Hand-over note: walking puppy for a toy retail chain

The chain wants a battery-driven plush bulldog puppy, black and white, that a child from three years up walks on a wired leash. While the child holds the one button in the leash's handle, the puppy walks, nods, wags its tail and barks. Letting go stops it. Their buyer has plenty of toys that only sit, and wants one that demonstrates itself in the shop.

**Volume and cost:** 100,000 a year, at a works cost of 6 euros or less without cells.

**Size:** the carton leaves 225 mm from nose to tail, 160 mm across and 225 mm in height. Mass is at most 400 g with cells. The leash is at least 600 mm long, and the handle's opening at least 45 x 24 mm for a small hand.

**Power:** 4.5 V from AA cells (IEC LR6, up to 14.5 mm across and 50.5 mm long), which the shops sell; rated 2 W.

**Pace:** at least 80 mm/s on smooth indoor floors.

**Rough use:**
- A child leans on the back with 50 N on each side, and on the head with 50 N.
- A paw is pushed sideways with 30 N.
- The button is pressed with 50 N.
- Children will hold the legs while it runs. It must walk on afterwards.
- Eyes and nose must stand a pull of 90 N.

**Safety:** EN 71-1 and EN 62115. The cells may be reached only with a tool. Fluff and stuffing must stay out of the works, and small fingers too. It must still feel like a soft toy.

**Our shop:** we mould plastics and have a sewing room. Our moulds open in one straight line, without side cores. Assembly is by hand with simple presses and screwdrivers, by people who change often, so pieces and plugs that can go in wrongly will go in wrongly.

The designer's answer:

**What the child does to it**

1. **Load cases.** I budget 320 g with cells; the parts add up to an estimated 353 g, or 3.5 N. Walking is light work. The hard cases are held legs, a push on the head and a sideways push on a paw, so these size the mechanism.

**Four legs, a head and a tail from one shaft**

2. **One motor.** Separate motors for legs, head and tail would each need a gear train and a driver. At 6 euros I use one 130-size motor, turning one way, and take every movement from one crankshaft.

3. **Legs.** Two cranks stand 180 degrees apart with a throw of 4 mm. Each front leg hangs on a crank pin, and a slot in it runs on a fixed pin 19 mm above the shaft. It swings asin(4/19) = 12 degrees each way and lifts by 8 mm. The rear legs swing on a fixed axle 88 mm aft, driven by links with eyes 89.4 mm apart. A second crankshaft there would need, say, three idlers of about 22 mm to turn the same way. Two steel strips are cheaper.

4. **Pace.** The front paws sweep about 32 mm and the rear ones 25 mm. With two steps a turn at 119 rpm, that is 100 to 129 mm/s before slip. The rear paws never lift; one slides forward while the other pushes. This saves parts, but makes the pace depend on the floor.

5. **Gearing.** Stages of 10:36, 10:40 and 10:42 at module 0.5 give 60.5 to 1. Two stages would need a 78-tooth wheel of 39 mm pitch diameter, and the gear room is 38.7 mm high inside.
   - Available: 1.2 mN m x 60.5 x 0.9³ = 53 mN m at the crank.
   - Legs: 3.5 N x 0.4 friction x 14 mm of paw travel per radian = 20 mN m.
   - Head: 12 mN m on a 13 mm arm, through a 1.4 mm eccentric, takes 1.3 mN m.
   - Tail: 5 mN m on a 17.3 mm arm takes about 2 mN m.

   The motor has about twice what walking takes. The greased clutch lets 40 mN m of it through, 1.7 times what walking takes.

**When the legs are held**

6. **Clutch.** The stalled motor would put about 200 mN m into the crankshaft, or 19 N on the output gear's teeth. So that gear runs free on a toothed hub, and a spring holds it in four 30-degree ramps. It should click over at an estimated 40 mN m greased and 60 dry, which is 5.7 N on the teeth at most. With four active coils in place of the spring's six it would take up to 90, and on spent cells, where the supply can sag to 1.9 V, the motor stalls near 85 mN m. An electronic current limit would save the clutch, but not the gears when a child turns a leg by hand.

7. **Legs sideways.** They are PA6 channels, 2.4 mm in the floor with 7 mm rims. At the front crank pin's hole, 30 N x 51 mm over a section modulus of about 53 mm³ gives 29 MPa. In the 5 mm waist 15 mm lower, 30 N x 36 mm over about 49 mm³ gives 22 MPa. Pushed inward, a leg meets the tray's edge after 0.8 mm.

**A head that can be leaned on**

8. **Nod.** An eccentric and a rod rock the head about 6 degrees each way on a 3 mm pin. Joined rigidly, 50 N at 32 mm would put 1,600/13 = 123 N into the rod. Instead the rod's pin hangs on a moulded hairpin of about 5 N/mm. The carrier's tongue meets the end of a slot in the case after 3 mm at most, so the rod sees no more than 15 N. The tongue takes 1,600/11.2 = 143 N. Where the neck pin crosses it, 1,600 N mm over about 90 mm³ gives 18 MPa.

9. **Tail.** A rod from the middle of the left link turns a ball-ended lever about 20 degrees each way. The tail's core is soft TPE, so it bends when grabbed.

**Soft outside, clean inside**

10. **Shells under the plush.** Stuffing packed round a bare gear case would feel softer, but would feed fibre to the gears. Two ABS shells of 1.6 mm give the trunk its shape. Their flat floor and the battery tray close the underside except for one slot at each leg. A 1.2 mm skull keeps the head's fibre away from the neck.

11. **Cells in the belly.** Three AA cells in the handle would make it about 17 mm thick and send the motor's 1.4 A starting current through the leash. In the belly they lie low, and the leash carries only a signal. A screwed door lies behind a 110 mm slit, closed by 90 mm of hook-and-loop tape.

12. **Leash.** A two-core cord is knotted inside handle and back, each knot against a wall or ribs, so a tug misses the solder. Hot melt tacks the inner wires to the gear case, inboard of the links. The handle measures 72 x 47.5 x 14 mm.

13. **Against wrong assembly.** The crankshaft's hexagon has one deeper flat, so the cranks go on only 180 degrees apart. The four leads have four different socket series. The motor comes with lead and plug fitted, because wires swapped at its tags would make the puppy walk backwards. Each pair of legs is one shape, alike fore and aft, that fits either side; with a longer toe, left and right could be confused. So the front foot is only 16 mm long, and fibre alone holds the toes. Guards in the bay keep a reversed cell off its plus plate.

**Making it in straight-opening moulds**

- *ABS:* case, shells, skull, battery box, door, handle, button and pupils. Openings that face sideways run out to the parting rim. Edges such as the leg slots', where mould halves shut on each other, lean 3 degrees.
- *Acetal against PA6:* pinion, second gear, clutch hub, spring collar, eccentric, cranks, head carrier and tail lever are acetal. First gear, output gear, rods, legs and lock washers are PA6. Unlike plastics run on each other at every mesh and plastic pivot.
- *Other mouldings:* acrylic irises, PVC nose, TPE tail core.
- *Metal:* links blanked from 1.2 mm strip, a cold-headed crankshaft, coiled springs, stamped brass contacts.
- *Plush:* panels shaped over pads, trimmed, punched and sewn with 5 mm allowances.
- *Boards:* two in FR4, etched and soldered.
- *Bought:* motor with lead and plug, speaker, switches, cells, pins, screws, push nuts, tapes, cord and fibre.

**Assembly, from the gears outward**

1. Press the pinion on the motor. Build the crankshaft on the bench, each hub up to its stop.
2. Lay gear pins, nod rod, first gear and motor in the left case. Press the shaft, with the second gear, into the left crank.
3. Add tail lever and head carrier. Pass the motor's plug out through the 10 mm hole behind it, and close the case with three screws.
4. Add board, cross pin, axle, neck pin, neck spring and right crank. Hook the tail rod over its ball while upright, then swing it down.
5. Fit links, legs, flanged screws and push nuts, then the tail core.
6. Wire the battery box and put it under the case. Close the shells round speaker and leash knot with four screws. Fit cells and door.
7. Sew on the trunk, leg and tail skins. Stake eyes and nose in the face panels. Screw on the skull, pad it with fibre and sew the face round it.
8. Close the handle and test.

Service is changing cells: open the tape and undo one captive screw.

**Check against the brief**

- Length, width, height: met without leash and handle, about 203, 145 and 203 mm against 225, 160 and 225. With the handle beside it, as drawn, it is about 180 mm across; a place within 160 has to be found.
- Mass: met by estimate, 353 g against 400 g, which leaves 47 g for cuffs and foam; over my own 320 g budget, to be weighed.
- Leash and handle opening: met, about 700 mm and 54.5 x 27 mm against 600 mm and 45 x 24 mm.
- 4.5 V from AA cells: met; the bay has a pitch of 15 mm for cells of 14.5, and is 55.6 mm long for cells of 50.5. 2 W: 0.45 A x 4.5 V = 2.0 W by estimate, to be measured.
- 80 mm/s: to be tested; slip eats into 100 mm/s.
- Nod, wag and bark, stop on release: nod and wag are drawn, 6 and 20 degrees each way. Speaker and button are there, but the main board is still bare; the circuit that barks and cuts the motor has to be designed.
- Demonstrating itself in the shop: open. It needs cells and a held button; the buyer must say whether that will do.
- Held legs: to be tested. On spent cells the motor stalls near 85 mN m, 25 above what the dry clutch takes. Greased, the clutch slips at 40, above the 23 that walking takes; it leaves less push for rugs. The controller needs 1.8 V and the supply can sag to 1.9 V, so that margin is thin, and starts on spent cells must be tried as well.
- 50 N on head and back, 30 N on a paw: to be tested as assemblies.
- 50 N on the button: to be tested; the small switch takes it all, so the handle needs a shoulder that stops the button, and the button a springy stem, because a rigid stop can't be moulded closely enough to suit the switch's 0.25 mm of travel.
- 90 N on eyes and nose: 90/12.6 mm² = 7 MPa in a 4 mm stem; cloth and staked heads to be tested.
- Cells only with a tool: met by the door's screw; whether the door stays shut after a drop is to be tested.
- Fluff and fingers: missed. The shells stay open at legs, neck, tail and speaker, under the plush, and the paws' fibre lies just below the leg slots. A child can open the tape and reach those slots, so cloth cuffs must close the shells round legs, neck and tail. How they are fastened, and their slack for a leg that swings 12 degrees each way and lifts by 8 mm, have to be worked out. Their drag has to be measured: the greased clutch leaves 17 mN m above walking. EN 71-1 and EN 62115 are to be tested too.
- Soft feel: missed on the trunk. There is plush throughout, but the trunk is firm under it. Foam sheet must go between shells and plush, but not under the head, where the nod needs the gap, nor over the speaker's slots. The plush lies only 0.2 mm off the shells, so the foam's thickness, a larger cut for the trunk panels and new places for the seams at legs, tail and tapes have to be worked out.
- No side cores: met; sideways openings run out to the parting line.
- Presses and screwdrivers: missed; the wiring also needs soldering irons and hot melt, which the shop must get.
- Wrong assembly: partly met. The shaft's hubs and the plugs are keyed, the motor comes with lead and plug fitted, and either leg of a pair fits either side. The 9.5 and 16 mm screws have the same head, and the 65 and 75 mm pins the same diameter, so each length still needs a marked tray of its own.
- 100,000 a year: moulds, dies and bought parts suit it; the hours of sewing and assembly are still to be reckoned.
- 6 euros: not costed; this must be done before release, with cuffs and foam. One motor, stamped links, a signal-only leash and moulds without side cores serve it.

The model that follows has no cuffs, foam, board circuit or button stop yet. All four hold up its release.

design.py (build123d, millimetres) builds the pieces and their assembly, and ends with product, the parts list, where each made piece names the folder of its shop programs. Its other words: bodies: what moves as one, the first standing still; joins: how the copies of a body hold; joints: a tree, each at 0 in the pose drawn; holds_by: the pair that keeps a setting, or hand, or load; stops: copies that meet at the end of a range; loops: pins that close a linkage; couples: gears, screws, belts and cables; springs: their two ends; cables: drawn only; order: each copy with the way it comes from, and how far; show: about six seconds of the product at work; along: threaded on before the wire is fixed; slings: cloth or cord fast to two bodies; in_place: wound, tied or threaded where it sits; yearly: how many are made in a year; spec: the ratings, loads, sizes and flows of such a product; turn: leaves its place by turning; drives: what moves each axis. Part 1 of 3:

FILE: design.py
"""Walking plush bulldog puppy on a wired leash: one motor steps four legs, nods the head and wags the tail."""

import math
from bisect import bisect
from functools import cache
from itertools import accumulate

from build123d import *


# The nose points to -x and the crankshaft lies over x = 0. Most pieces are drawn as seen from the dog's left:
# local X aft, local Y up, local Z across to the left. A hand of 1 is the left side, -1 the right.
SIDE = Plane.XZ
LEFT, RIGHT = 1, -1
FAR = 200

# ---- Plush. A row is (along, low, high, half width, fullness, widest line, centre across).
PLUSH, KNIT = 1.5, 1
TAUT_PLUSH = 1.4  # drawn tight over the shells
ALLOWANCE, SEAM_STEP = 5, 0.7  # cloth beyond each line of stitches; panels lap by it, their pile crushed to half
TRUNK = [(-32, 39, 106, 39, 2.7, 67, 0), (14, 35, 107, 42, 2.8, 64, 0), (48, 35, 104, 42.5, 2.8, 61, 0), (72, 35, 100, 43, 2.8, 56, 0), (118, 34, 93, 41, 2.6, 47, 0)]
TRUNK_ENDS = (28, 29)
NECK_OPENING, NECK_LEAN, NECK_D, HEAD_NECK_D = (0, 96), 10, 54, 69  # the trunk's cloth runs on inside the head, as the neck seam's allowance
HEAD_AT, HEAD_TILT = (-33, 112), 26  # the middle of the seam round the muzzle, and its slant
SKULL = [(0, -36, 31, 45, 2.3, -10, 0), (14, -38.5, 49.5, 49, 2.45, -3, 0), (31, -41, 58.5, 50.5, 2.25, 4, 0), (82, -41, 59, 50, 2.2, 6, 0)]
SKULL_ENDS = (0, 49)
MUZZLE = [(-34, -21, 24.5, 30, 2.6, 3, 0), (0, -35.3, 29.5, 44.2, 2.3, -10, 0), (2 * ALLOWANCE, -36.5, 30.5, 46, 2.3, -10, 0)]  # its last stretch lies under the head panels
MUZZLE_ENDS = (15, 0)
NECK_SLACK = 6.5  # skull and filling keep this far from the trunk
BLAZE_WAIST, BLAZE_WIDE, BLAZE_FROM, BLAZE_SWEEP_D, BLAZE_AT, BLAZE_SLANT = 13, 34, 20, 90, 39, -14
CHEEK_AT, CHEEK_WAY, CHEEK_D = (2, 19, 29), (0, -4, -5), 37  # the black lobes under the eyes
LIP = (4.5, 25, 30)  # middle, height and width of the black patch; it ends under the nose, so that plush lies all round the nose's washer
EYE_AT, EYE_WAY = (9.5, 21, 42.7), (-0.58, 0.35, 0.72)
EYE_D, EYE_HIGH, PUPIL_D = 16.5, 5.5, 12
NOSE_AT, NOSE_SLANT = (-25.8, 22.4), 138
NOSE = [(0, -6.5, 5, 8, 2.4, 1, 0), (6.5, -6, 4.5, 7.5, 2.4, 1, 0)]
NOSE_DOME, NOSE_WALL, NOSTRIL_AT, NOSTRIL_D = 4.5, 2, (7.1, -1, 3.4), 4.4
STEM_D, STEM_HEAD, WASHER_D, WASHER = 4, (7, 2), 11, 1.5
EAR = [(-12, -8, 19, 6, 2.2, 6, -10), (3, -18, 21, 7.5, 3, 1, -3), (10, -19.5, 20.5, 7.5, 3, 0, 0), (24, -20, 19.5, 7.5, 2.9, 0, 0), (43, -17.5, 18, 6, 2.7, 0, 0)]
EAR_ENDS = (11, 12)
EAR_AT, EAR_FACING, EAR_LEAN = (-4, 159, 53), 38, 13
EAR_MOUTH, EAR_MOUTH_SLOPE = (23, 0, 3.6), (0.1, -0.16)
EAR_ROOT_AT, EAR_ROOT_WAY, EAR_ROOT_D = (-8.5, 137.5, 4), (0.79, 0.51, -0.35), 90  # the cut that fits the ear to the head
FRONT_SLEEVE = [(0.6, -27, 15, 17.5, 2.4, -5, 28), (12, -26, 16, 18, 2.3, -4, 28), (23, -19, 18, 16.5, 2.2, 1, 27), (35, -17, 21, 16, 2.2, 3, 27), (45, -15, 21, 15, 2.2, 4, 25), (60, -8, 17, 11, 2.2, 5, 19)]
REAR_SLEEVE = [(0.3, 68, 113, 17.5, 2.4, 92, 31), (12, 69, 113, 18, 2.3, 92, 31), (23, 76, 112, 16.5, 2.2, 94, 30), (34, 74, 111, 16, 2.2, 93, 28), (43, 72, 108, 15, 2.2, 90, 26), (58, 74, 100, 11, 2.2, 87, 20)]
SOLE_ROUND, SLEEVE_SEAM = 8, 36
CREASE_AT, CREASE_ROUND = 33, 2.2  # a lifted leg's spare cloth lies in a crease at this height
FRONT_SEAM = dict(at=(2.3, 44.4, 25), roll=25, pitch=-6)
REAR_SEAM = dict(at=(90.5, 42.2, 26), roll=19, pitch=6)
LEG_OPENING_D = 30
TAIL = [(98, 66, 11), (101, 80, 11), (108.5, 93, 11), (119, 105, 10), (122, 119, 9), (116, 132, 8.5), (106, 139, 8)]  # x, height, radius
TAIL_ROOT, TAIL_OPENING = dict(at=(102.5, 86, 0), pitch=-44), 21
LABEL_AT, LABEL, LABEL_WAY = (103, 40, 34.5), (18, 16, 0.5), 40
MOUTH = [(-33.5, -6, 0), (-32.5, -6, 10), (-30.5, -9.5, 16.5), (-26.5, -15, 23), (-20, -20, 28), (-13, -23, 31)]

# ---- Moulding and fits
WALL, DRAFT, BODY_DRAFT, PLAY, LEAD_IN = 1.4, 0.8, 1.5, 0.3, 0.4
SHUT_OFF, CORNER, RIB_ROOT = 3, 0.7, 0.4  # the lean of edges where a mould's halves shut on each other; inside radii between walls, and at the roots of ribs
PRESS, SLIP, RUN = 0.06, 0.12, 0.2  # acetal on knurled shafts, pins in their seats, pieces that turn
SCREW, SCREW_PILOT, SCREW_CLEAR, SCREW_HEAD, SCREW_PITCH = 2.2, 1.7, 2.5, 4.2, 0.99  # they form their thread over 2 d or more, which locks them

# ---- Gear train: 10:36, 10:40 and 10:42 give 60.5 to 1, so 7200 rpm turn the cranks at 119 rpm
MODULE, PRESSURE_ANGLE, SHIFT, BACKLASH = 0.5, 20, 0.35, 0.1
PINION_TEETH, FIRST_TEETH, SECOND_TEETH, OUTPUT_TEETH = 10, 36, 40, 42
MOTOR_RPM, MOTOR_TORQUE, STAGE_EFFICIENCY, SLIP_TORQUE = 7200, 0.0012, 0.9, 0.06
CRANK_AT, SECOND_WAY, FIRST_WAY, MOTOR_WAY = (0, 63), 45, 10, 0
MOTOR_D, MOTOR_FLATS, MOTOR_LONG, MOTOR_FACE = 20, 15, 25, 7.5  # 130-size can
MOTOR_NOSE, MOTOR_TAIL, MOTOR_SHAFT, MOTOR_TAG = (6, 1.6), (10, 2), (2, 9.5), 7
PINION_Z, FIRST_Z, FIRST_PINION_Z = (9.6, 13), (10, 13), 5
SECOND_Z, SECOND_PINION_Z, OUTPUT_Z = (5.6, 8.4), -1.4, (-0.8, 2.4)
GEAR_HUB_D, GEAR_HUB_Z, GEAR_PIN, GEAR_PIN_Z = 4.2, -2.4, (2, 24), -8
GEAR_BORE, GEAR_SEAT, GEAR_RIM = 2.12, 7, 2.4  # the rim reaches so far inside the pitch circle
HEX, CRANKSHAFT, JOURNAL_D, JOURNAL_BOSS = 3, 40, 7, 17
KEY_FLAT, SHOULDER_D = 1.1, 4.6  # one flat lies deeper, so each hub fits one way only; all hubs butt, outward from the shoulder
# The clutch's ramps of 30 degrees ride up under 9 N: at 0.04 N m freshly greased and 0.06 dry. Walking takes 0.023, and the motor stalls at 0.2
CLUTCH_D, CLUTCH_Z, CLUTCH_SLEEVE, CLUTCH_SLEEVE_Z = 13, (3.5, 4.8), 5.6, -4
CLUTCH_TEETH, CLUTCH_RAMP, CLUTCH_TOOTH = 4, 30, (0.8, 1, 5.9)  # crest, height, reach
CLUTCH_SPRING = dict(wire=0.8, outer=8.2, active_coils=6, free_length=15.7, fitted_length=10.9)
COLLAR_D, COLLAR_SPIGOT_D = 10, 6.2

# ---- Gear case
CASE_HALF, CASE_TOP, CASE_REAR_TOP, CASE_REAR_FOOT, GEAR_ROOM_END = 15, 90.5, 70, 54, 42.6
CASE_BOTTOM = [(-13.5, 49, 4), (14.5, 49, 4), (14.5, 60, 1), (76, 60, 2), (82, CASE_REAR_FOOT, 4)]
CASE_ROOF = [(78, CASE_REAR_TOP, 3), (GEAR_ROOM_END, CASE_REAR_TOP, 0.6), (GEAR_ROOM_END, CASE_TOP, 4), (-13.5, CASE_TOP, 4)]
TAIL_HOUSING = [(17, -11.8, 4), (17, 6, 3), (4.2, 6, 2), (4.2, -8, 1)]  # the case's slanted end: along the tail's post, out toward the tail, radius
CASE_EAR = [(-5, 89.6, 0.5), (18, 89.6, 0.5), (18, 106, 4), (-5, 106, 4)]
CASE_SCREWS, CASE_BOSS_D, CASE_SCREW, CASE_SEAT = [(10.5, 53), (-9.5, 86.5), (94.5, 58)], 6, 16, 9
BOARD_BAY, ROD_GAP_END = (45, 86), 13.5
TAIL_GUIDE = [(68, 66, 0.5), (82, 66, 0.5), (82, 77, 3), (68, 77, 3)]  # the tail rod lies beside this tab all through its stroke, so it can't land on the wall's edge
BOARD_X, BOARD_Y, BOARD, BOARD_SLOT = 62, 64.6, (36, 26.4, 1.2), 4.5
# Each lead has a series of its own, so that no plug fits another's socket: JST XH, JST PH, Molex PicoBlade and JST ZH
PLUGS = {"battery": (13, 6.5, 2.5), "motor": (-13.5, 6.5, 2), "speaker": (6.5, 6.5, 1.25), "leash": (-13.5, -6.5, 1.5)}  # x, y, pitch
LEASH_PAD = (6.5, 2.5)

# ---- Legs and links: a throw of 4 on arms of 19 swings each leg 12 degrees each way
THROW, LEG_ARM, AXLE_AT = 4, 19, (88, 60)
# The cranks turn anticlockwise, so each front paw pushes aft while it is down
CRANK_ANGLE = -65
CRANK_TOP, CRANK_WEB, CRANK_PIN_D = 21.5, 3, 5
LEG, LEG_RIM, LEG_WALL, LEG_HUB = 2.4, 7, 1.6, (7, 6)
# Both outlines are alike fore and aft, so that one leg fits either side
FRONT_LEG = [(-6.2, -4, 10), (-2.2, -15, 16), (-5, -45, 5), (-8, -48, 3), (-8, -55.5, 5), (8, -55.5, 5), (8, -48, 3), (5, -45, 5), (2.2, -15, 16), (6.2, -4, 10), (6.2, 29, 5), (-6.2, 29, 5)]
REAR_LEG = [(-4.4, -3, 12), (-2.9, -19, 16), (-5, -46, 5), (-10, -49, 3), (-10, -56.5, 3), (10, -56.5, 3), (10, -49, 3), (5, -46, 5), (2.9, -19, 16), (4.4, -3, 12), (4.4, 23.5, 4), (-4.4, 23.5, 4)]
FRONT_SLOPE, REAR_SLOPE = (5, 16), (5, 20)  # the rim falls away from this height, at this angle, so that the leg's top swings clear of the shell
LINK, LINK_WIDE, LINK_EYE_D = 1.2, 5.5, 9
CROSS_PIN, AXLE, PIN_SEAT, PUSH_NUT, FLANGE_SCREW = (3, 65), (3, 75), 3.5, (8, 0.8), (6, 8, 0.6)

# ---- Head and tail drives: the head nods 6 degrees each way and the tail wags 20
NECK_AT, NECK_PIN, NOD_ARM, NOD_THROW, NOD_PHASE = (0, 101), (3, 40), 13, 1.4, 60
NECK_BOSS = 16.5
ECCENTRIC_D, ECCENTRIC_Z, NOD_ROD_Z, NOD_ROD_WIDE, NOD_PIN_D = 9, (9.3, 10.3), (10.6, 13), 4, 3.6
CARRIER = [(-13, 2, 1.6), (-4, 2, 0.6), (-4, -13.5, 1.6), (4, -13.5, 1.6), (4, 4, 6), (7, 14, 6), (7, 45, 8), (-10, 45, 8), (-33, 22, 5), (-29, 12, 3), (-13, 12, 2)]
# The nod pin hangs on a hairpin of 5 N/mm. A hand on the head bends it 3 at most, with 15 N in the rod, until the carrier's tongue meets an end of its slot in the case
HAIRPIN = [(11.8, 0, 0.5), (14.2, 0, 0.5), (14.2, 10.5, 2.5), (35.5, 10.5, 5.3), (35.5, 21.5, 5.3), (7.2, 21.5, 1.5), (6.2, 24.5, 0.3), (5.7, 24.5, 0.3), (5.7, 16, 0.3), (6.2, 16, 0.3),
           (7.2, 19.1, 1.5), (33.1, 19.1, 2.9), (33.1, 12.9, 2.9), (11.8, 12.9, 4.9)]
TONGUE_HALF, NOD_SPARE = CARRIER[3][0], 1  # the stops lie a degree beyond the nod
NOD_FINGER = (3, -4.4, -1.8)  # width, and from and to in height, seen from the nod pin
CARRIER_HALF, CARRIER_FLANGE, CARRIER_HUB_D, NECK_SPRING_X = 4.5, 2.3, 6, -9
# The skull carries the fibre, and hoods the neck, so that none gets into the works
CRANIUM, CRANIUM_ENDS, CRANIUM_WALL = [(-39, 84, 166, 38, 2.3, 120, 0), (33, 86, 169, 39, 2.3, 125, 0)], (32, 34), 1.2
SKULL_SCREWS, SKULL_SEAT = [(-22, 19.5), (-3, 36)], 3.5  # from the neck pin
NECK_SPRING = dict(wire=0.4, outer=5, active_coils=7, free_length=15, fitted_length=12.5)
# The tail's axis leans forward, square to the tail's root, so that the tip sweeps 20 to each side
TAIL_PIVOT, TAIL_LEAN, TAIL_ARM, TAIL_BALL_D, TAIL_NECK_D = (91, 74), 50, 17.3, 4, 2.6
TAIL_POST_D, TAIL_COLLAR_D, TAIL_HUB, TAIL_SOCKET = 4, 7, (8, 6.6, -3, 15), (5, 3.6, 12)  # hub: along the post, across, foot, top
TAIL_ROD, TAIL_ROD_Z, TAIL_EYE, TAIL_CORE_WIDE, TAIL_BARB = 47.4, (15.4, 17.8), (7.2, 19.2, 30), 6, 0.3  # eye: across, rim, slope
# The rod's eye is a bayonet: its lips pass the ball's flats with the rod upright, and lie behind the ball once it is swung down to the link
TAIL_BALL_FLATS, TAIL_LIPS, TAIL_LIPS_Z, TAIL_LIPS_WAY = 3, (6, 3.4, 10), (14.3, 15.1), 45  # lips: across, gap, lead-in angle

# ---- Shells and battery box
SHELL_WALL, SHELL_GAP = 1.6, 0.1
THROAT_AT, THROAT_LEAN, THROAT = (0, 94), 20, (28, 55)  # the neck's opening flares, so that its edge is blunt: radius, half angle
# The shells' flat floor and the battery box's tray shut the works in, but for a slot at each leg
LEG_SLOTS, TRAY_HALF, TRAY_WING = [(-13.2, 17, 56.5), (79.5, 100.5, 48.5)], 22.5, 73  # slot: from, to and height, at the tray's edge
SHELL_SCREWS, SHELL_BOSS_D, SHELL_SCREW, SHELL_SEAT = [(-18.2, 50.4), (107, 46.5), (39, 95.5), (80, 89.5)], 7.2, 9.5, 3
WELL_MOUTHS = [(11, 222), (20.5, 320), (23, 84), (22.5, 80)]  # each screw's well opens sideways from this height, this way, so that it leaves no feather edge
SPEAKER_AT, SPEAKER, GRILLE = (-21.5, 69), (27, 5), (1.3, 4, 5, 8)  # slot at its ends, pitch, count, half length
SWITCH_AT, SWITCH, SWITCH_KNOB, SWITCH_TRAVEL, SWITCH_PINS = (30, 1.4), (12.7, 6.4, 6.6), (3.9, 4, 3), 2.2, (4.7, 4)  # SS12D10, on the battery box
BOX_X, BOX_Z, BOX_ROOM, BOX_EAR, BOX_SOCKET = 46, 43.4, (45.4, 55.6, 15.2), (20, 33.4), 30.5  # three IEC LR6 (AA) cells, 49.2 to 50.5 long
CELL_D, CELL_LONG, CELL_PITCH, CELL_Z = 14.3, 50.3, 15, 7.85
CELL_SPRING = dict(wire=0.45, outer=4.6, active_coils=4, free_length=8, fitted_length=4.7)  # 3 to 5 N on any cell
BOX_SIDE, TRAY_GUARD = 2.1, 5
DOOR_SCREW_X, DOOR_LUG, RETAINER, DOOR_TONGUE = -27.2, 16, (4, 0.4), (3.5, 4.5, 12)  # tongue: length, width, across
DOOR_LEDGE, DOOR_RIB, DOOR_TILT = 0.75, (1.2, 3.5), 8  # the door lies sunk in the tray, so no nail gets under it
CONTACT, CONTACT_HIGH, CONTACT_WIDE, CONTACT_WEB, TANG, TANG_RADIUS = 0.3, 12, 6, 3.4, (3, 3.6), 0.4
PIP_GAP, PIP_GUARD, CONTACT_SLOT, POLE_MARK = 6.2, 0.6, 1.5, (4, 1, 0.3)  # only a cell's pip gets between the guards of a plus plate
TAPE, PLACKET = (90, 10, 1), dict(at=(50, 38.4, 0), roll=-5)  # the belly seam stays open for 10 beyond each end of the tapes: a slit of 110

# ---- Leash and handle
CORD, WIRE, LEASH_AT, KNOT = 2.6, 1, (49, 103), (6.4, 2.4)
KNOT_SEAT = 95  # two ribs in the back take the leash's pull
HANDLE_AT, HANDLE_TURN, HANDLE, HANDLE_HOLE, HANDLE_HOLE_X = (37, -82.5), -7, (72, 47.5, 14), (54.5, 27), -1.5
HANDLE_ROUND, HANDLE_WALL = 3.4, 1.3
BOSS_WAY, BOSS, BUTTON_WAY, BUTTON_D, BUTTON_PROUD = 58, (14, 8, 10, 11), -27, 8, 4  # boss: root, neck, collar, length
HANDLE_SCREWS = [(x, y) for x in (-11, 11) for y in (-18.6, 18.6)]
HANDLE_SEAT = 4.3
HANDLE_BOARD, HANDLE_BOARD_R, TACT, TACT_PLUNGER, TACT_TRAVEL = (18, 9.2, 1), 15.1, (6, 2.3), (3.4, 0.8), 0.25
BUTTON_FLANGE, BUTTON_STEM, BUTTON_GUIDE = (9.4, 0.8), 0.4, 3  # the stem stands proud of the flange, and the cap floats 0.35 in its collar
BUNDLE_AT, TIE_D, TIE_BAND = (33, 68, 48.6), 10.4, 1
BUNDLE = [(175, 33, 12, -3.4), (14, 23, 9, -3.4), (154, 29, 8, -1.7), (-19, 31, 12, -1.7), (168, 30, 9, 0), (2, 27, 10, 0), (186, 26, 9, 1.7), (-9, 24, 8, 1.7), (172, 21, 8, 3.4)]  # each loop: way, length, width, layer


# ---- Soft and sculpted bodies
def section(x, low, high, half, n, widest, centre, slope, hand):
    """The outline across X: a superellipse whose two sides lean in from the centre plane by the draft's slope."""
    edges = []
    for way in (1, -1):
        turns = [k * math.pi / 400 for k in range(401)]
        rise = [math.sin(t) ** (2 / n) if 0 < k < 400 else 0 for k, t in enumerate(turns)]
        lean = min(slope * half, 0.3 * (high - low) / 2)
        reach = [(high - widest - lean * r) if t < math.pi / 2 else (low - widest + lean * r) for t, r in zip(turns, rise)]
        fine = [Vector(x, widest + e * abs(math.cos(t)) ** (2 / n), centre + way * half * r) for t, r, e in zip(turns, rise, reach)]
        run = [0, *accumulate((b - a).length for a, b in zip(fine, fine[1:]))]
        spots = [(bisect(run, s := run[-1] * k / 10) - 1, s) for k in range(1, 10)]
        points = [fine[0], *(fine[i] + (fine[i + 1] - fine[i]) * ((s - run[i]) / (run[i + 1] - run[i])) for i, s in spots), fine[-1]]
        ways = [Vector(0, -lean, end * way * half).normalized() * (run[-1] / 10) for end in (1, -1)]
        edges.append(Edge.make_spline(points, ways, parameters=list(range(11)), scale=False))
    return Wire([edges[hand < 0], Edge.make_line((x, low, centre), (x, high, centre))] if hand else edges)


def domed(row, following, depth):
    """Rows that round off an end over that depth, on the way to the following row."""
    out = []
    for f in (0.1, 0.2, 0.3, 0.4, 0.5, 0.6, 0.7, 0.8, 0.87, 0.93, 0.97, 0.99, 1):
        t = depth * (1 - math.sqrt(1 - f * f)) / abs(following[0] - row[0])
        x, low, high, half, n, widest, centre = (a + (b - a) * t for a, b in zip(row, following))
        out.append((x, widest + (low - widest) * f, widest + (high - widest) * f, half * f, n, widest, centre))
    return out


def evened(rows, count=24):
    """Rows at even steps, on curves through the given ones that never overshoot them."""
    steps = [math.hypot(b[0] - a[0], max(abs(v - u) for u, v in zip(a[1:4], b[1:4]))) for a, b in zip(rows, rows[1:])]
    rates = [[(v - u) / h for u, v in zip(a, b)] for a, b, h in zip(rows, rows[1:], steps)]
    slopes = [rates[0], *([2 * p * q / (p + q) if p * q > 0 else 0 for p, q in zip(a, b)] for a, b in zip(rates, rates[1:])), rates[-1]]
    out = []
    for i in range(count):
        s, k = i * sum(steps) / (count - 1), 0
        while k < len(steps) - 1 and s > steps[k]:
            s, k = s - steps[k], k + 1
        t, h = s / steps[k], steps[k]
        out.append([(1 + 2 * t) * (1 - t) ** 2 * a + t * (1 - t) ** 2 * h * p + t * t * (3 - 2 * t) * b + t * t * (t - 1) * h * q
                    for a, b, p, q in zip(rows[k], rows[k + 1], slopes[k], slopes[k + 1])])
    return out


def laid_out(rows, ends, wall, past=0.0):
    """The rows of a body with its domes, so far inside the given ones; each ends in how steep the body is there."""
    closed = list(rows)
    if ends[0]:
        closed = domed(rows[0], rows[1], ends[0]) + closed[1:]
    if ends[1]:
        closed = closed[:-1] + domed(rows[-1], rows[-2], ends[1])[::-1]
    plain, laid = evened(closed), []
    for k, row in enumerate(plain):
        a, b = plain[max(k - 1, 0)], plain[min(k + 1, len(plain) - 1)]
        edges = lambda r: (-r[1], r[2], r[3] + r[6], r[3] - r[6])
        slopes = [(v - u) / (b[0] - a[0]) for u, v in zip(edges(a), edges(b))]
        lean = sum(slopes) / 4 / math.hypot(1, sum(slopes) / 4)
        low, high, left, right = (e - wall * math.hypot(1, s) + wall * lean * s for e, s in zip(edges(row), slopes))
        corner = 2 ** (0.5 - 1 / row[4])
        corner += (corner - 1) * min(2 * wall / max(high + low, left + right), 0.3)
        laid.append([row[0] + wall * lean, -low, high, (left + right) / 2, 1 / (0.5 - math.log2(corner)), row[5], (left - right) / 2, min(math.hypot(1, max(map(abs, slopes[:2]))), 4)])
    for k, way in ((0, 1), (-1, -1)):
        if not ends[k]:
            shift = plain[k][0] - way * past - laid[k][0]
            rate = [(u - v) / (laid[k][0] - laid[k + way][0]) for u, v in zip(laid[k], laid[k + way])]
            laid[k] = [v + shift * r for v, r in zip(laid[k], rate)]
    return laid


def body(rows, ends, wall=0.0, hand=0, past=0.0, at=Plane.XY, draft=BODY_DRAFT):
    """A smooth solid along X. ends: the depth of each end's dome, or 0 where it is open. wall: so far inside the rows.
    hand: only that side of the centre plane. past: so far beyond the centre plane and the open ends."""
    slope = math.tan(math.radians(draft))
    return Solid.make_loft([at * section(x, low, high, max(half, 0.2) + past * abs(hand), n, widest, centre - past * hand, slope * steep, hand)
                            for x, low, high, half, n, widest, centre, steep in laid_out(rows, ends, wall, past)])


def tucked(rows, ends, step):
    """The same rows, drawn in by step along the centre plane and no narrower at the flanks."""
    shifts = [step * bool(ends[0]), *(0 for _ in rows[2:]), -step * bool(ends[1])]
    return [(x + shift, low + step, high - step, *rest) for (x, low, high, *rest), shift in zip(rows, shifts)]


def frame(at, roll=0, pitch=0):
    """A plane at a place of the side view whose Z points up, rolled toward the right and pitched toward the nose."""
    up = Vector(-math.tan(math.radians(pitch)), 1, -math.tan(math.radians(roll))).normalized()
    return Plane(at, x_dir=Vector(1, 0, 0) - up * up.X, z_dir=up)


def within(plane, inner=Plane.XY):
    """The plane inner as seen from the given plane."""
    return Plane(plane.location.inverse() * inner.location)


def punch(cuts):
    """Round openings in cloth. A cut is (where the knife starts, its way, diameter, depth)."""
    for start, way, d, depth in cuts:
        add(Solid.make_cylinder(d / 2, depth, Plane(start, z_dir=way)), mode=Mode.SUBTRACT)


def zone(x=(-FAR, FAR), y=(-FAR, FAR), z=(-FAR, FAR)):
    """A box over the given spans, and far out in the other directions."""
    low, high = zip(*map(sorted, (x, y, z)))
    return Solid.make_box(*(b - a for a, b in zip(low, high)), Plane(low))


def keep(**spans):
    """Trims the piece to a box."""
    add(zone(**spans), mode=Mode.INTERSECT)


def polar(at, r, angle):
    return at[0] + r * math.cos(math.radians(angle)), at[1] + r * math.sin(math.radians(angle))


# ---- Moulded features
def peg(at, z0, z1, d, draft=DRAFT, mode=Mode.ADD):
    """A round boss or hole of diameter d at z0 that narrows toward z1."""
    plane, high = Plane((*at, z0), z_dir=(0, 0, math.copysign(1, z1 - z0))), abs(z1 - z0)
    add(Solid.make_cone(d / 2, d / 2 - high * math.tan(math.radians(draft)), high, plane) if draft else Solid.make_cylinder(d / 2, high, plane), mode=mode)


def boss(at, z0, z1, d):
    """A peg that stands free on a wall at z0, with a rounded root."""
    peg(at, z0, z1, d)
    fillet(level(edges(Select.LAST), z0).filter_by(GeomType.CIRCLE), CORNER)


def shank(at, z0, z1, d):
    """A plain pin with a lead-in at its end."""
    neck = z1 - math.copysign(LEAD_IN, z1 - z0)
    peg(at, z0, neck, d, 0)
    peg(at, neck, z1, d, 35)


def bore(at, z0, z1, d):
    """A plain hole with a lead-in at its mouth."""
    peg(at, z0, z1, d, 0, Mode.SUBTRACT)
    peg(at, z0, z0 + math.copysign(LEAD_IN, z1 - z0), d + 1.5 * LEAD_IN, 40, Mode.SUBTRACT)


def pilot(at, z0, z1):
    """A cored hole for a tapping screw, with its lead-in at z0."""
    peg(at, z0, z1, SCREW_PILOT + 0.06, 0.55, Mode.SUBTRACT)
    bore(at, z0, z0 + math.copysign(LEAD_IN, z1 - z0), SCREW_PILOT + 0.06)


def flare(at, z0, z1, d, mode=Mode.SUBTRACT):
    """Widens a hole or stem of diameter d from z0 on toward z1, so that it leaves the mould."""
    peg(at, z0, z1, d, -0.6, mode)


def wedge(xs, ys, z0, z1, draft=DRAFT):
    """A block over two spans at z0 that narrows toward z1."""
    def ring(z, inset):
        (x0, x1), (y0, y1) = sorted(xs), sorted(ys)
        return Wire.make_polygon([(x0 + inset, y0 + inset, z), (x1 - inset, y0 + inset, z), (x1 - inset, y1 - inset, z), (x0 + inset, y1 - inset, z)])
    return Solid.make_loft([ring(z0, 0), ring(z1, abs(z1 - z0) * math.tan(math.radians(draft)))], ruled=True)


def rib(xs, ys, z0, z1, draft=DRAFT, mode=Mode.ADD):
    add(wedge(xs, ys, z0, z1, draft), mode=mode)


def notch(xs, ys, deep):
    """An opening that runs out of a rim on Z = 0: it has these spans at its bottom, and widens toward the rim."""
    return wedge(xs, ys, deep, -1, -SHUT_OFF)


def span(middle, size):
    return middle - size / 2, middle + size / 2


def outline(points, inset=0.0, least=0.3):
    """A face from corners (x, y, radius), anticlockwise, moved inward by inset; no radius gets smaller than least."""
    edges, ends = [], []
    for before, (x, y, r), after in zip(points[-1:] + points[:-1], points, points[1:] + points[:1]):
        corner = Vector(x, y)
        a, b = (corner - Vector(*before[:2])).normalized(), (Vector(*after[:2]) - corner).normalized()
        turn = math.atan2(a.cross(b).Z, a.dot(b))
        way, inward = math.copysign(1, turn), (Vector(-a.Y, a.X) + Vector(-b.Y, b.X)).normalized()
        corner, r = corner + inward * inset / math.cos(turn / 2), max(r - way * inset, least)
        reach = r * abs(math.tan(turn / 2))
        ends.append((corner - a * reach, corner + inward * way * r * (1 / math.cos(turn / 2) - 1), corner + b * reach))
    for arc, following in zip(ends, ends[1:] + ends[:1]):
        edges += [Edge.make_three_point_arc(*arc), Edge.make_line(arc[2], following[0])]
    return Face(Wire(edges))


def drafted(points, z0, z1, inset=0.0, draft=DRAFT, least=0.3):
    """An outline drawn from z0 to z1, narrowing on its way."""
    more = abs(z1 - z0) * math.tan(math.radians(draft))
    return Solid.make_loft([outline(points, i, least).outer_wire().moved(Pos(0, 0, z)) for z, i in ((z0, inset), (z1, inset + more))], ruled=True)


def level(edges, z):
    """Those of the edges that lie flat at that height."""
    return edges.filter_by(Plane.XY).filter_by_position(Axis.Z, z - 0.01, z + 0.01)


def pocket(points, z0, z1, inset):
    """The room inside an outline's walls, open at z0, with rounded corners round its floor."""
    room = drafted(points, z0, z1, inset, least=CORNER + 0.2)
    return room.fillet(CORNER, level(room.edges(), z1))


def handed(part, hand):
    return part if hand == LEFT else mirror(part, Plane.XY)


# ---- Where the linkage stands
def heading(a, b):
    return math.degrees(math.atan2(b[1] - a[1], b[0] - a[0]))


def meet(a, ra, b, rb):
    """Where two circles cross, to the left of the line from a to b."""
    d = math.dist(a, b)
    return polar(a, ra, heading(a, b) + math.degrees(math.acos((ra * ra + d * d - rb * rb) / (2 * ra * d))))


def centres(teeth):
    return MODULE * (PINION_TEETH + teeth) / 2


SECOND_AT = polar(CRANK_AT, centres(OUTPUT_TEETH), SECOND_WAY)
FIRST_AT = polar(SECOND_AT, centres(SECOND_TEETH), FIRST_WAY)
MOTOR_AT = polar(FIRST_AT, centres(FIRST_TEETH), MOTOR_WAY)
RATIO = FIRST_TEETH * SECOND_TEETH * OUTPUT_TEETH / PINION_TEETH ** 3
RATED_TORQUE = round(MOTOR_TORQUE * RATIO * STAGE_EFFICIENCY ** 3, 3)
GUIDE_AT = polar(CRANK_AT, LEG_ARM, 90)
LINK_LONG = round(math.dist(CRANK_AT, polar(AXLE_AT, LEG_ARM, 90)), 1)
CASE_IN = CASE_HALF - WALL
LINK_Z = CRANK_TOP + PLAY
LEG_Z = LINK_Z + LINK + PLAY
PIN_TOP = LEG_Z + LEG + PLAY
TAIL_STUB_TOP = LINK_Z + LINK + RUN / 2
NUT_Z = {GUIDE_AT: PIN_TOP, AXLE_AT: PIN_TOP + LEG_RIM}
CRANK_TURN = {LEFT: CRANK_ANGLE, RIGHT: CRANK_ANGLE + 180}
CRANK_PIN = {hand: polar(CRANK_AT, THROW, turn) for hand, turn in CRANK_TURN.items()}
HIP_PIN = {hand: meet(pin, LINK_LONG, AXLE_AT, LEG_ARM) for hand, pin in CRANK_PIN.items()}
FRONT_TURN = {hand: heading(pin, GUIDE_AT) - 90 for hand, pin in CRANK_PIN.items()}
REAR_TURN = {hand: heading(AXLE_AT, pin) - 90 for hand, pin in HIP_PIN.items()}
ECCENTRIC_AT = polar(CRANK_AT, NOD_THROW, CRANK_ANGLE + NOD_PHASE)
NOD_PIN_AT = polar(NECK_AT, NOD_ARM, 0)
NOD_ROD = math.dist(ECCENTRIC_AT, NOD_PIN_AT)
NOD_STOPS = [heading(NECK_AT, meet(NECK_AT, NOD_ARM, CRANK_AT, NOD_ROD + way * NOD_THROW)) + way * NOD_SPARE for way in (-1, 1)]
TAIL_HOLE_AT = tuple((a + b) / 2 for a, b in zip(CRANK_PIN[LEFT], HIP_PIN[LEFT]))
TAIL_OUT = Vector(*polar((0, 0), 1, TAIL_LEAN), 0)
TAIL_AXES = Plane((*TAIL_PIVOT, 0), x_dir=(0, 0, 1), z_dir=TAIL_OUT)  # X along the lever's arm, Y down its post, Z out along the tail
TAIL_HOLE_SEEN = TAIL_AXES.to_local_coords(Vector(*TAIL_HOLE_AT, 0))
TAIL_LIFT = TAIL_HOLE_SEEN.Z + math.sqrt(TAIL_ROD ** 2 - TAIL_HOLE_SEEN.Y ** 2)
TAIL_TURN = -math.degrees(math.asin(TAIL_LIFT / TAIL_ARM))
TAIL_BALL_AT = polar(TAIL_PIVOT, TAIL_LIFT, TAIL_LEAN)
CASE = [*CASE_BOTTOM, *((*polar(polar(TAIL_PIVOT, down, TAIL_LEAN - 90), out, TAIL_LEAN), r) for down, out, r in TAIL_HOUSING), *CASE_ROOF]


def foot_shift(rear, hand):
    """How far a foot stands aft of its middle place, and how far it is lifted."""
    if rear:
        return AXLE_AT[1] * math.sin(math.radians(REAR_TURN[hand])), 0
    foot = {h: polar(CRANK_PIN[h], CRANK_AT[1] - THROW, FRONT_TURN[h] - 90) for h in (LEFT, RIGHT)}
    return foot[hand][0] - CRANK_AT[0], foot[hand][1] - foot[LEFT][1]


# ---- Plush panels
UPRIGHT = Plane((0, 0, 0), x_dir=(0, 1, 0), z_dir=(0, 0, 1))
HEAD = Plane((*HEAD_AT, 0), x_dir=(*polar((0, 0), 1, HEAD_TILT), 0), z_dir=(0, 0, 1))
INSET = PLUSH - SEAM_STEP
CHEEK_EDGE, LIP_EDGE = CHEEK_AT[0] - CHEEK_D / 2 - ALLOWANCE, NOSE_AT[0] + WASHER_D / 2 + ALLOWANCE


def across(point, hand):
    return Vector(point[0], point[1], point[2] * hand)


def knife(at, way, d, before, after, seen_from=Plane.XY):
    """A round cut through a point, reaching so far before and after it."""
    place = within(seen_from, Plane(Vector(at) - Vector(way).normalized() * before, z_dir=way))
    return place.origin, place.z_dir, d, before + after


def seam_plane(seam, hand):
    return frame(across(seam["at"], hand), seam["roll"] * hand, seam["pitch"])


def neck_cut(d, seen_from=Plane.XY):
    return knife((*NECK_OPENING, 0), (*polar((0, 0), 1, 90 + NECK_LEAN), 0), d, 22, 22, seen_from)


def trunk_cuts(hand):
    planes = [(seam_plane(seam, hand), 1, LEG_OPENING_D) for seam in (FRONT_SEAM, REAR_SEAM)] + [(frame(**TAIL_ROOT), -1, TAIL_OPENING)]
    return [neck_cut(NECK_D), knife((*LEASH_AT, 0), (0, -1, 0), CORD + 1, 10, 10), *(knife(p.origin, p.z_dir * way, d, 14, 14) for p, way, d in planes)]


def lapped(rows, ends, wall, hand, past=0.0):
    """The body for one of two panels that meet on the centre plane: the left one dips under the right."""
    return body(tucked(rows, ends, SEAM_STEP * (hand == LEFT)), ends, wall, past=past)


def keep_side(hand):
    """The right panel ends on the centre plane, and the left one runs on by both allowances."""
    keep(z=(-2 * ALLOWANCE, FAR) if hand == LEFT else (-FAR, -0.05))


def trunk_body(hand, wall):
    # Along the belly the left panel rises over the tapes
    whole = lapped(TRUNK, TRUNK_ENDS, wall, hand)
    return whole & zone(z=(wall, FAR)).moved(frame(**PLACKET).location) if hand == LEFT else whole


def make_trunk_panel(hand):
    with BuildPart() as panel:
        add(trunk_body(hand, 0))
        add(trunk_body(hand, TAUT_PLUSH), mode=Mode.SUBTRACT)
        keep_side(hand)
        punch(trunk_cuts(hand))
    return panel.part


def head_cuts(hand):
    return [neck_cut(HEAD_NECK_D, HEAD), knife(across(EYE_AT, hand), -across(EYE_WAY, hand), STEM_D + 0.2, 6, 8)]


def make_head_panel(hand):
    with BuildPart() as panel:
        add(lapped(SKULL, SKULL_ENDS, 0, hand))
        add(lapped(SKULL, SKULL_ENDS, PLUSH, hand, past=0.2), mode=Mode.SUBTRACT)
        keep_side(hand)
        punch(head_cuts(hand))
    return panel.part


def blaze_cuts():
    way = (*polar((0, 0), 1, BLAZE_SLANT), 0)
    return [knife((0, BLAZE_AT, hand * (BLAZE_WAIST + BLAZE_SWEEP_D) / 2), way, BLAZE_SWEEP_D, 10, 100) for hand in (LEFT, RIGHT)]


def make_blaze():
    with BuildPart() as blaze:
        add(body(SKULL, SKULL_ENDS, -SEAM_STEP))
        add(body(SKULL, SKULL_ENDS, PLUSH - SEAM_STEP, past=1), mode=Mode.SUBTRACT)
        keep(y=(BLAZE_FROM, FAR), z=span(0, BLAZE_WIDE))
        punch(blaze_cuts())
    return blaze.part


def nose_cut():
    return knife((*NOSE_AT, 0), (*polar((0, 0), -1, NOSE_SLANT), 0), STEM_D + 0.2, 6, 8)


def muzzle_cuts():
    cheeks = [knife(across(CHEEK_AT, hand), across(CHEEK_WAY, hand), CHEEK_D, 10, 18) for hand in (LEFT, RIGHT)]
    lip = [knife((MUZZLE[0][0], LIP[0], hand * (LIP[2] - LIP[1]) / 2), (1, 0, 0), LIP[1], 2, 14) for hand in (LEFT, RIGHT)]
    return [neck_cut(HEAD_NECK_D, HEAD), nose_cut(), *cheeks, *lip]


def make_muzzle():
    with BuildPart() as muzzle:
        add(body(MUZZLE, MUZZLE_ENDS))
        add(body(MUZZLE, MUZZLE_ENDS, PLUSH, past=1), mode=Mode.SUBTRACT)
        punch(muzzle_cuts())
    return muzzle.part


def cheek_notch():
    """Clears the lip patch."""
    return knife((CHEEK_EDGE, NOSE_AT[1], 0), (0, -1, 0), LIP[1], 12, 12)


def make_cheek_panel():
    """Black plush in the muzzle's two cut-outs; its allowances lie under the muzzle and under the head panels."""
    with BuildPart() as panel:
        add(body(MUZZLE, MUZZLE_ENDS, INSET))
        add(body(MUZZLE, MUZZLE_ENDS, INSET + PLUSH, past=1), mode=Mode.SUBTRACT)
        keep(x=(CHEEK_EDGE, FAR), y=(CHEEK_AT[1] - CHEEK_D / 2 - ALLOWANCE, FAR))
        punch([cheek_notch()])
    return panel.part


def lip_cuts():
    """The nose's hole, and two corners that clear the cheek panel."""
    return [nose_cut(), *(knife((LIP_EDGE + 2, NOSE_AT[1], hand * (LIP[2] / 2 + ALLOWANCE)), (0, -1, 0), LIP[1] - 1, 12, 12) for hand in (LEFT, RIGHT))]


def make_lip_patch():
    """Black plush in the cut-out under the nose; its allowance runs up as a second layer under the nose's washer."""
    with BuildPart() as patch:
        add(body(MUZZLE, MUZZLE_ENDS, INSET))
        add(body(MUZZLE, MUZZLE_ENDS, INSET + PLUSH, past=1), mode=Mode.SUBTRACT)
        keep(x=(-FAR, LIP_EDGE), y=(LIP[0] - LIP[1] / 2 - ALLOWANCE, FAR), z=span(0, LIP[2] + 2 * ALLOWANCE))
        punch(lip_cuts())
    return patch.part


def ear_planes(hand):
    """The ear's own axes, and the plane of its open front."""
    facing, lean = math.radians(EAR_FACING), math.radians(EAR_LEAN)
    front, out = Vector(-math.cos(facing), 0, math.sin(facing)), Vector(math.sin(facing), 0, math.cos(facing))
    up = Vector(0, math.cos(lean), 0) + out * math.sin(lean)
    ear = Plane(across(EAR_AT, hand), x_dir=across(tuple(up), hand), z_dir=across(tuple(front), hand))
    tip, edge = EAR_MOUTH_SLOPE
    return ear, Plane(ear.location * Plane(EAR_MOUTH, x_dir=(1, 0, -tip), z_dir=(tip, edge * hand, 1)).location)


def ear_body(hand, wall):
    ear, mouth = ear_planes(hand)
    rows = EAR if hand == LEFT else [(x, -high, -low, half, n, -widest, centre) for x, low, high, half, n, widest, centre in EAR]
    return body(rows, EAR_ENDS, wall, at=within(mouth, ear))


def ear_cuts(hand):
    return [knife(across(EAR_ROOT_AT, hand), across(EAR_ROOT_WAY, hand), EAR_ROOT_D, 50, 50, ear_planes(hand)[1])]


def make_ear(hand):
    with BuildPart() as ear:
        add(ear_body(hand, 0))
        add(ear_body(hand, PLUSH), mode=Mode.SUBTRACT)
        keep(z=(-FAR, 0))
        punch(ear_cuts(hand))
    return ear.part


def make_ear_lining(hand):
    with BuildPart() as lining:
        add(ear_body(hand, PLUSH))
        add(ear_body(hand, PLUSH + KNIT), mode=Mode.SUBTRACT)
        keep(z=(-FAR, 0))
        punch(ear_cuts(hand))
    return lining.part


def crease(laid, x, deep, wall):
    """The ring that a fold takes out of a body at X, with its edges broken."""
    bevel, rings = wall * math.tan(math.pi / 8), []
    half = [(CREASE_ROUND + 1.7 + bevel, wall - 1), (0.7 + wall, CREASE_ROUND + bevel / 2), (0.5 + wall, deep - 0.3 + bevel), (0.2 + bevel, deep + wall)]
    for along, inset in [(x - aside, inset - wall) for aside, inset in half] + [(x + aside, inset - wall) for aside, inset in half[::-1]]:
        k = bisect([row[0] for row in laid], along)
        t = (along - laid[k - 1][0]) / (laid[k][0] - laid[k - 1][0])
        _, low, high, wide, n, widest, centre, steep = (a + (b - a) * t for a, b in zip(laid[k - 1], laid[k]))
        rings.append(section(along, low + inset, high - inset, wide - inset, n, widest, centre + 0.1, math.tan(math.radians(BODY_DRAFT)) * steep, 0))
    return zone(x=span(x, 2 * half[0][0] - 0.2)) - Solid.make_loft(rings, ruled=True)


def sleeve_body(rear, hand, wall):
    """A leg's sleeve, seen from its seam: the paw goes with the foot and the top stays with the trunk.
    Left and right have the same cloth: it is cut for the paw's lowest place, and what a lifted paw leaves over lies in a crease."""
    rows, seam = (REAR_SLEEVE, REAR_SEAM) if rear else (FRONT_SLEEVE, FRONT_SEAM)
    step, lift = foot_shift(rear, hand)
    turn, middle, moved = (REAR_TURN if rear else FRONT_TURN)[hand], (AXLE_AT if rear else CRANK_AT)[0], []
    stays = lambda high: min(max((high - rows[1][0]) / (SLEEVE_SEAM - rows[1][0]), 0), 1)
    for high, front, back, half, n, widest, centre in rows:
        aft = middle + stays(high) * (step - high * math.sin(math.radians(turn)))
        moved.append((high - lift * stays(high), aft - back, aft - front, half, n, aft - widest, centre * hand))
    axes = within(seam_plane(seam, hand), Plane(Pos(middle + step, lift) * Rot(0, 0, turn) * UPRIGHT.location))
    whole = body(moved, (SOLE_ROUND, 0), wall, at=axes)
    if not lift:
        return whole
    return whole - crease(laid_out(moved, (SOLE_ROUND, 0), wall), CREASE_AT - lift * stays(CREASE_AT), lift / 2 + 0.75 * CREASE_ROUND, wall).moved(axes.location)


def make_sleeve(rear, hand):
    with BuildPart() as sleeve:
        add(sleeve_body(rear, hand, 0))
        add(sleeve_body(rear, hand, PLUSH), mode=Mode.SUBTRACT)
        keep(z=(-FAR, 0))
    return sleeve.part


def tail_body(wall):
    """Circles along the tail's curl and round its tip, seen from its seam."""
    path, rings, steps = Edge.make_spline([Vector(x, high) for x, high, r in TAIL]), [], 12
    for k in range(steps + 1):
        u = k / steps * (len(TAIL) - 1)
        i = min(int(u), len(TAIL) - 2)
        rings.append((path @ (k / steps), path % (k / steps), TAIL[i][2] + (TAIL[i + 1][2] - TAIL[i][2]) * (u - i) - wall))
    end, way, r = rings[-1]
    rings += [(end + way * r * math.sin(math.radians(a)), way, r * math.cos(math.radians(a))) for a in (22, 42, 60, 74, 84)]
    return Solid.make_loft([Wire.make_circle(r, within(frame(**TAIL_ROOT), Plane(at, x_dir=(0, 0, 1), z_dir=way))) for at, way, r in rings])


def make_tail_sleeve():
    with BuildPart() as sleeve:
        add(tail_body(0))
        add(tail_body(PLUSH), mode=Mode.SUBTRACT)
        keep(z=(0, FAR))
    return sleeve.part


def make_label():
    with BuildPart() as label:
        Box(*LABEL, align=(Align.MIN, Align.CENTER, Align.MIN))
    return label.part


# ---- Face
def make_iris():
    with BuildPart() as iris:
        with BuildSketch(Plane.XZ):
            Ellipse(EYE_D / 2, EYE_HIGH)
            Rectangle(EYE_D, EYE_D, align=Align.MIN, mode=Mode.INTERSECT)
        revolve()
        peg((0, 0), KNIT, EYE_HIGH, PUPIL_D + 0.2, 0, Mode.SUBTRACT)
        peg((0, 0), 0, KNIT, STEM_D + 0.2, 0, Mode.SUBTRACT)
    return iris.part


def stem_end(z, staked):
    """A stem's end behind its washer: long as moulded, a head once it is staked."""
    d, high = STEM_HEAD
    if staked:
        peg((0, 0), z, z - high, d, 0)
    else:
        peg((0, 0), z, z - high * (d / STEM_D) ** 2 - LEAD_IN, STEM_D, 0.6)


def make_pupil(staked=True):
    """The black heart of a safety eye; its stem goes through iris, plush and lock washer."""
    with BuildPart() as pupil:
        with BuildSketch(Plane.XZ):
            Ellipse(EYE_D / 2, EYE_HIGH)
            with Locations((0, KNIT)):
                Rectangle(PUPIL_D / 2, EYE_HIGH - KNIT - 0.01, align=Align.MIN, mode=Mode.INTERSECT)
        revolve()
        peg((0, 0), KNIT, -PLUSH - WASHER, STEM_D, 0)
        stem_end(-PLUSH - WASHER, staked)
    return pupil.part


NOSE_AXES = Plane((0, 0, 0), x_dir=(0, 0, 1), z_dir=(1, 0, 0)).rotated((0, 0, 180))


def make_nose(staked=True):
    with BuildPart() as nose:
        add(body(NOSE, (0, NOSE_DOME), at=NOSE_AXES, draft=0))
        add(body(NOSE, (0, NOSE_DOME), NOSE_WALL, past=1, at=NOSE_AXES, draft=0), mode=Mode.SUBTRACT)
        flare((0, 0), -PLUSH - INSET, NOSE[1][0] - 1.5, STEM_D, Mode.ADD)
        peg((0, 0), -PLUSH - INSET, -PLUSH - INSET - WASHER, STEM_D, 0)
        stem_end(-PLUSH - INSET - WASHER, staked)
        high, up, aside = NOSTRIL_AT
        with Locations((aside, up, high), (-aside, up, high)):
            Sphere(NOSTRIL_D / 2, mode=Mode.SUBTRACT)
    return nose.part


def make_lock_washer():
    with BuildPart() as washer:
        peg((0, 0), 0, WASHER, WASHER_D, 0)
        bore((0, 0), WASHER, 0, STEM_D + 0.2)
    return washer.part


# ---- Gear train
def teeth(count, shift):
    """Involute teeth; the first points along X."""
    pitch, alpha = MODULE * count / 2, math.radians(PRESSURE_ANGLE)
    base, tip, root = pitch * math.cos(alpha), pitch + MODULE * (1 + shift), pitch - MODULE * (1.25 - shift)
    thick = MODULE * (math.pi / 2 + 2 * shift * math.tan(alpha)) - BACKLASH / 2
    involute = lambda a: math.tan(a) - a
    half = lambda r: math.degrees(thick / (2 * pitch) + involute(alpha) - involute(math.acos(min(base / r, 1))))
    radii = (root, pitch + MODULE * shift, tip)
    edges = []
    for k in range(count):
        middle = 360 * k / count
        rise, fall = ([polar((0, 0), r, middle + way * half(r)) for r in radii] for way in (-1, 1))
        edges += [Edge.make_three_point_arc(*rise), Edge.make_line(rise[2], fall[2]), Edge.make_three_point_arc(*fall[::-1]),
                  Edge.make_line(fall[0], polar((0, 0), root, middle + 360 / count - half(root)))]
    return Face(Wire(edges))


def toothed(count, z0, z1):
    add(Solid.extrude(teeth(count, SHIFT if count == PINION_TEETH else -SHIFT).moved(Pos(0, 0, z0)), (0, 0, z1 - z0)))


def meshed(wheel_turn, wheel_teeth, way):
    """How a pinion stands that lies that way from a wheel."""
    return way + 180 + 180 / PINION_TEETH + (way - wheel_turn) * wheel_teeth / PINION_TEETH


SECOND_TURN = meshed(CRANK_ANGLE, OUTPUT_TEETH, SECOND_WAY)
FIRST_TURN = meshed(SECOND_TURN, SECOND_TEETH, FIRST_WAY)
MOTOR_TURN = meshed(FIRST_TURN, FIRST_TEETH, MOTOR_WAY)


def shaft_corners(more=0.0):
    """The crankshaft's hexagon, with its key flat toward Y."""
    corners = [polar((0, 0), (HEX + more) / math.sqrt(3), 60 * k) for k in range(6)]
    flat = KEY_FLAT + more / 2
    return [(x + math.copysign(y - flat, x) / math.sqrt(3), flat) if y > flat else (x, y) for x, y in corners]


def hexagon(more=0.0):
    return Face(Wire.make_polygon(shaft_corners(more)))


def hex_hole(z0, z1, fit=-PRESS, turn=0):
    """A seat on the crankshaft, with its lead-in at z0."""
    add(Solid.extrude(hexagon(fit).moved(Pos(0, 0, z0) * Rot(0, 0, turn)), (0, 0, z1 - z0)), mode=Mode.SUBTRACT)
    peg((0, 0), z0, z0 + math.copysign(LEAD_IN, z1 - z0), HEX + 0.7, 45, Mode.SUBTRACT)


def make_pinion():
    with BuildPart() as pinion:
        toothed(PINION_TEETH, *PINION_Z)
        bore((0, 0), *PINION_Z, MOTOR_SHAFT[0] - PRESS)
    return pinion.part

def make_compound_gear(count, wheel_z, pinion_z):
    with BuildPart() as gear:
        toothed(count, *wheel_z)
        toothed(PINION_TEETH, pinion_z, wheel_z[0])
        peg((0, 0), pinion_z, GEAR_HUB_Z, GEAR_HUB_D - 0.2)
        with BuildSketch(Plane.XY.offset(wheel_z[1])):
            Circle(MODULE * count / 2 - GEAR_RIM)
            Circle(GEAR_HUB_D / 2 + 0.8, mode=Mode.SUBTRACT)
        extrude(amount=-1.2, mode=Mode.SUBTRACT)
        bore((0, 0), GEAR_HUB_Z, wheel_z[1], GEAR_BORE)
        flare((0, 0), wheel_z[1] - GEAR_SEAT, GEAR_HUB_Z, GEAR_BORE)
    return gear.part


def clutch_teeth(more, mode):
    """Radial ramps that ride out of their grooves when a leg is held."""
    crest, high, reach = CLUTCH_TOOTH
    z, root = CLUTCH_Z[0], crest + 2 * (high + more) / math.tan(math.radians(CLUTCH_RAMP))
    ramp = Face(Wire.make_polygon([(0, -root / 2 - more, z), (0, -crest / 2 - more, z - high - more), (0, crest / 2 + more, z - high - more), (0, root / 2 + more, z)]))
    for k in range(CLUTCH_TEETH):
        add(Solid.extrude(ramp, (CLUTCH_D if more else reach, 0, 0)).moved(Rot(0, 0, 360 * k / CLUTCH_TEETH)), mode=mode)


def make_output_gear():
    with BuildPart() as gear:
        toothed(OUTPUT_TEETH, *OUTPUT_Z)
        peg((0, 0), OUTPUT_Z[1], CLUTCH_Z[0], CLUTCH_D, 0)
        clutch_teeth(0.05, Mode.SUBTRACT)
        bore((0, 0), CLUTCH_Z[0], OUTPUT_Z[0], CLUTCH_SLEEVE + SLIP)
    return gear.part


def make_clutch_hub():
    """Slips on over the flats; the spring's thrust goes into the shaft's shoulder."""
    with BuildPart() as hub:
        peg((0, 0), *CLUTCH_Z, CLUTCH_D, 0)
        peg((0, 0), CLUTCH_Z[0], CLUTCH_SLEEVE_Z, CLUTCH_SLEEVE, 0.6)
        clutch_teeth(0, Mode.ADD)
        hex_hole(CLUTCH_Z[1], CLUTCH_SLEEVE_Z, SLIP)
    return hub.part


def make_spring(spring):
    with BuildPart() as coil:
        peg((0, 0), 0, spring["fitted_length"], spring["outer"], 0)
        peg((0, 0), 0, spring["fitted_length"], spring["outer"] - 2 * spring["wire"], 0, Mode.SUBTRACT)
    return coil.part


COLLAR_Z = OUTPUT_Z[0] - CLUTCH_SPRING["fitted_length"]


def make_spring_collar():
    """Butts on the clutch hub, which sets the spring's length, and locates the crankshaft at the right wall."""
    with BuildPart() as collar:
        peg((0, 0), COLLAR_Z, PLAY - CASE_IN, COLLAR_D, 0)
        peg((0, 0), COLLAR_Z, CLUTCH_SLEEVE_Z, COLLAR_SPIGOT_D)
        hex_hole(CLUTCH_SLEEVE_Z, PLAY - CASE_IN)
    return collar.part


def make_eccentric():
    """Butts on the shaft's shoulder, drives the nod rod, and locates the crankshaft at the left wall."""
    with BuildPart() as eccentric:
        peg((NOD_THROW, 0), *ECCENTRIC_Z, ECCENTRIC_D + 3, 0)
        shank((NOD_THROW, 0), ECCENTRIC_Z[1], CASE_IN - PLAY, ECCENTRIC_D)
        hex_hole(ECCENTRIC_Z[0], CASE_IN - PLAY, turn=-NOD_PHASE)
        peg((NOD_THROW + 2.3, 0), ECCENTRIC_Z[0], CASE_IN, 1.8, 0, Mode.SUBTRACT)
    return eccentric.part


def make_crankshaft():
    """Its flats carry the torque; its ends are knurled over the corners, and bite into the hubs."""
    with BuildPart() as shaft:
        for hand in (LEFT, RIGHT):
            shank((0, 0), 0, hand * CRANKSHAFT / 2, HEX + 0.5)
        extrude(hexagon(), CRANKSHAFT / 2, both=True, mode=Mode.INTERSECT)
        peg((0, 0), CLUTCH_Z[1], ECCENTRIC_Z[0], SHOULDER_D, 0)
    return shaft.part


def make_crank():
    """Its hub is the crankshaft's journal; link and front leg hang on its pin."""
    with BuildPart() as crank:
        with BuildSketch(Plane.XY.offset(CRANK_TOP - CRANK_WEB)):
            with Locations((THROW / 2, 0)):
                SlotCenterToCenter(THROW, CRANK_PIN_D + 2.6)
        extrude(amount=CRANK_WEB)
        peg((0, 0), CRANK_TOP - CRANK_WEB, CASE_IN - PLAY, JOURNAL_D + 0.04, 0.6)
        peg((THROW, 0), CRANK_TOP, PIN_TOP, CRANK_PIN_D, 0.6)
        hex_hole(CASE_IN - PLAY, CRANKSHAFT / 2 + PLAY)
        pilot((THROW, 0), PIN_TOP, PIN_TOP - FLANGE_SCREW[0] - 0.5)
    return crank.part


def motor_outline(more=0.0):
    can = Face(Wire.make_circle(MOTOR_D / 2 + more))
    return (can & Face.make_rect(MOTOR_FLATS + 2 * more, 2 * MOTOR_D)).faces()[0]


def make_motor():
    with BuildPart() as motor:
        extrude(motor_outline(), MOTOR_LONG, dir=(0, 0, -1))
        peg((0, 0), 0, MOTOR_NOSE[1], MOTOR_NOSE[0], 0)
        peg((0, 0), -MOTOR_LONG, -MOTOR_LONG - MOTOR_TAIL[1], MOTOR_TAIL[0], 0)
        with Locations(*[(0, way * MOTOR_TAG, -MOTOR_LONG - 1.5) for way in (1, -1)]):
            Box(2, 0.4, 3)
        peg((0, 0), MOTOR_NOSE[1], -MOTOR_LONG, MOTOR_SHAFT[0] + 0.06, 0, Mode.SUBTRACT)
        peg((0, 0), -3, -18, 12.6, 0, Mode.SUBTRACT)
    return motor.part


def make_armature():
    with BuildPart() as armature:
        shank((0, 0), 0.2 - MOTOR_LONG, MOTOR_SHAFT[1], MOTOR_SHAFT[0])
        peg((0, 0), -3.2, -17.8, 12, 0)
    return armature.part


# ---- Gear case
MOTOR_BACK = MOTOR_LONG - MOTOR_FACE
CUP = [(MOTOR_AT[0] + x * (MOTOR_FLATS / 2 + 0.2), MOTOR_AT[1] + y * (MOTOR_D / 2 + 0.2), 4) for x, y in ((-1, -1), (1, -1), (1, 1), (-1, 1))]


def case_notches(hand):
    """Openings that run out of the rim: the board's bay, the slot that stops the head, half of each bearing of the tail's post, and on the left the nod rod's gap."""
    roof = (CASE_TOP - WALL - 2 * CORNER, CASE_TOP + 3)
    stops = [NECK_AT[0] + math.copysign(TONGUE_HALF / math.cos(a), a) + (NECK_AT[1] - CASE_TOP + WALL) * math.tan(a) for a in map(math.radians, NOD_STOPS)]
    gaps = [notch(BOARD_BAY, (BOARD_Y - WALL, CASE_REAR_TOP + 3), CASE_IN), wedge(stops, roof, 0, CARRIER_HALF + 2 * PLAY)]
    if hand == LEFT:
        gaps.append(wedge((stops[1] - 1, ROD_GAP_END), roof, 0, CASE_IN))
    walls = [TAIL_HOUSING[2][0], TAIL_HOUSING[0][0] - WALL]
    return gaps + [Solid.make_cylinder((TAIL_POST_D + RUN) / 2, WALL + 1, Plane((0, at - 0.5, 0), z_dir=(0, 1, 0))).moved(TAIL_AXES.location) for at in walls]
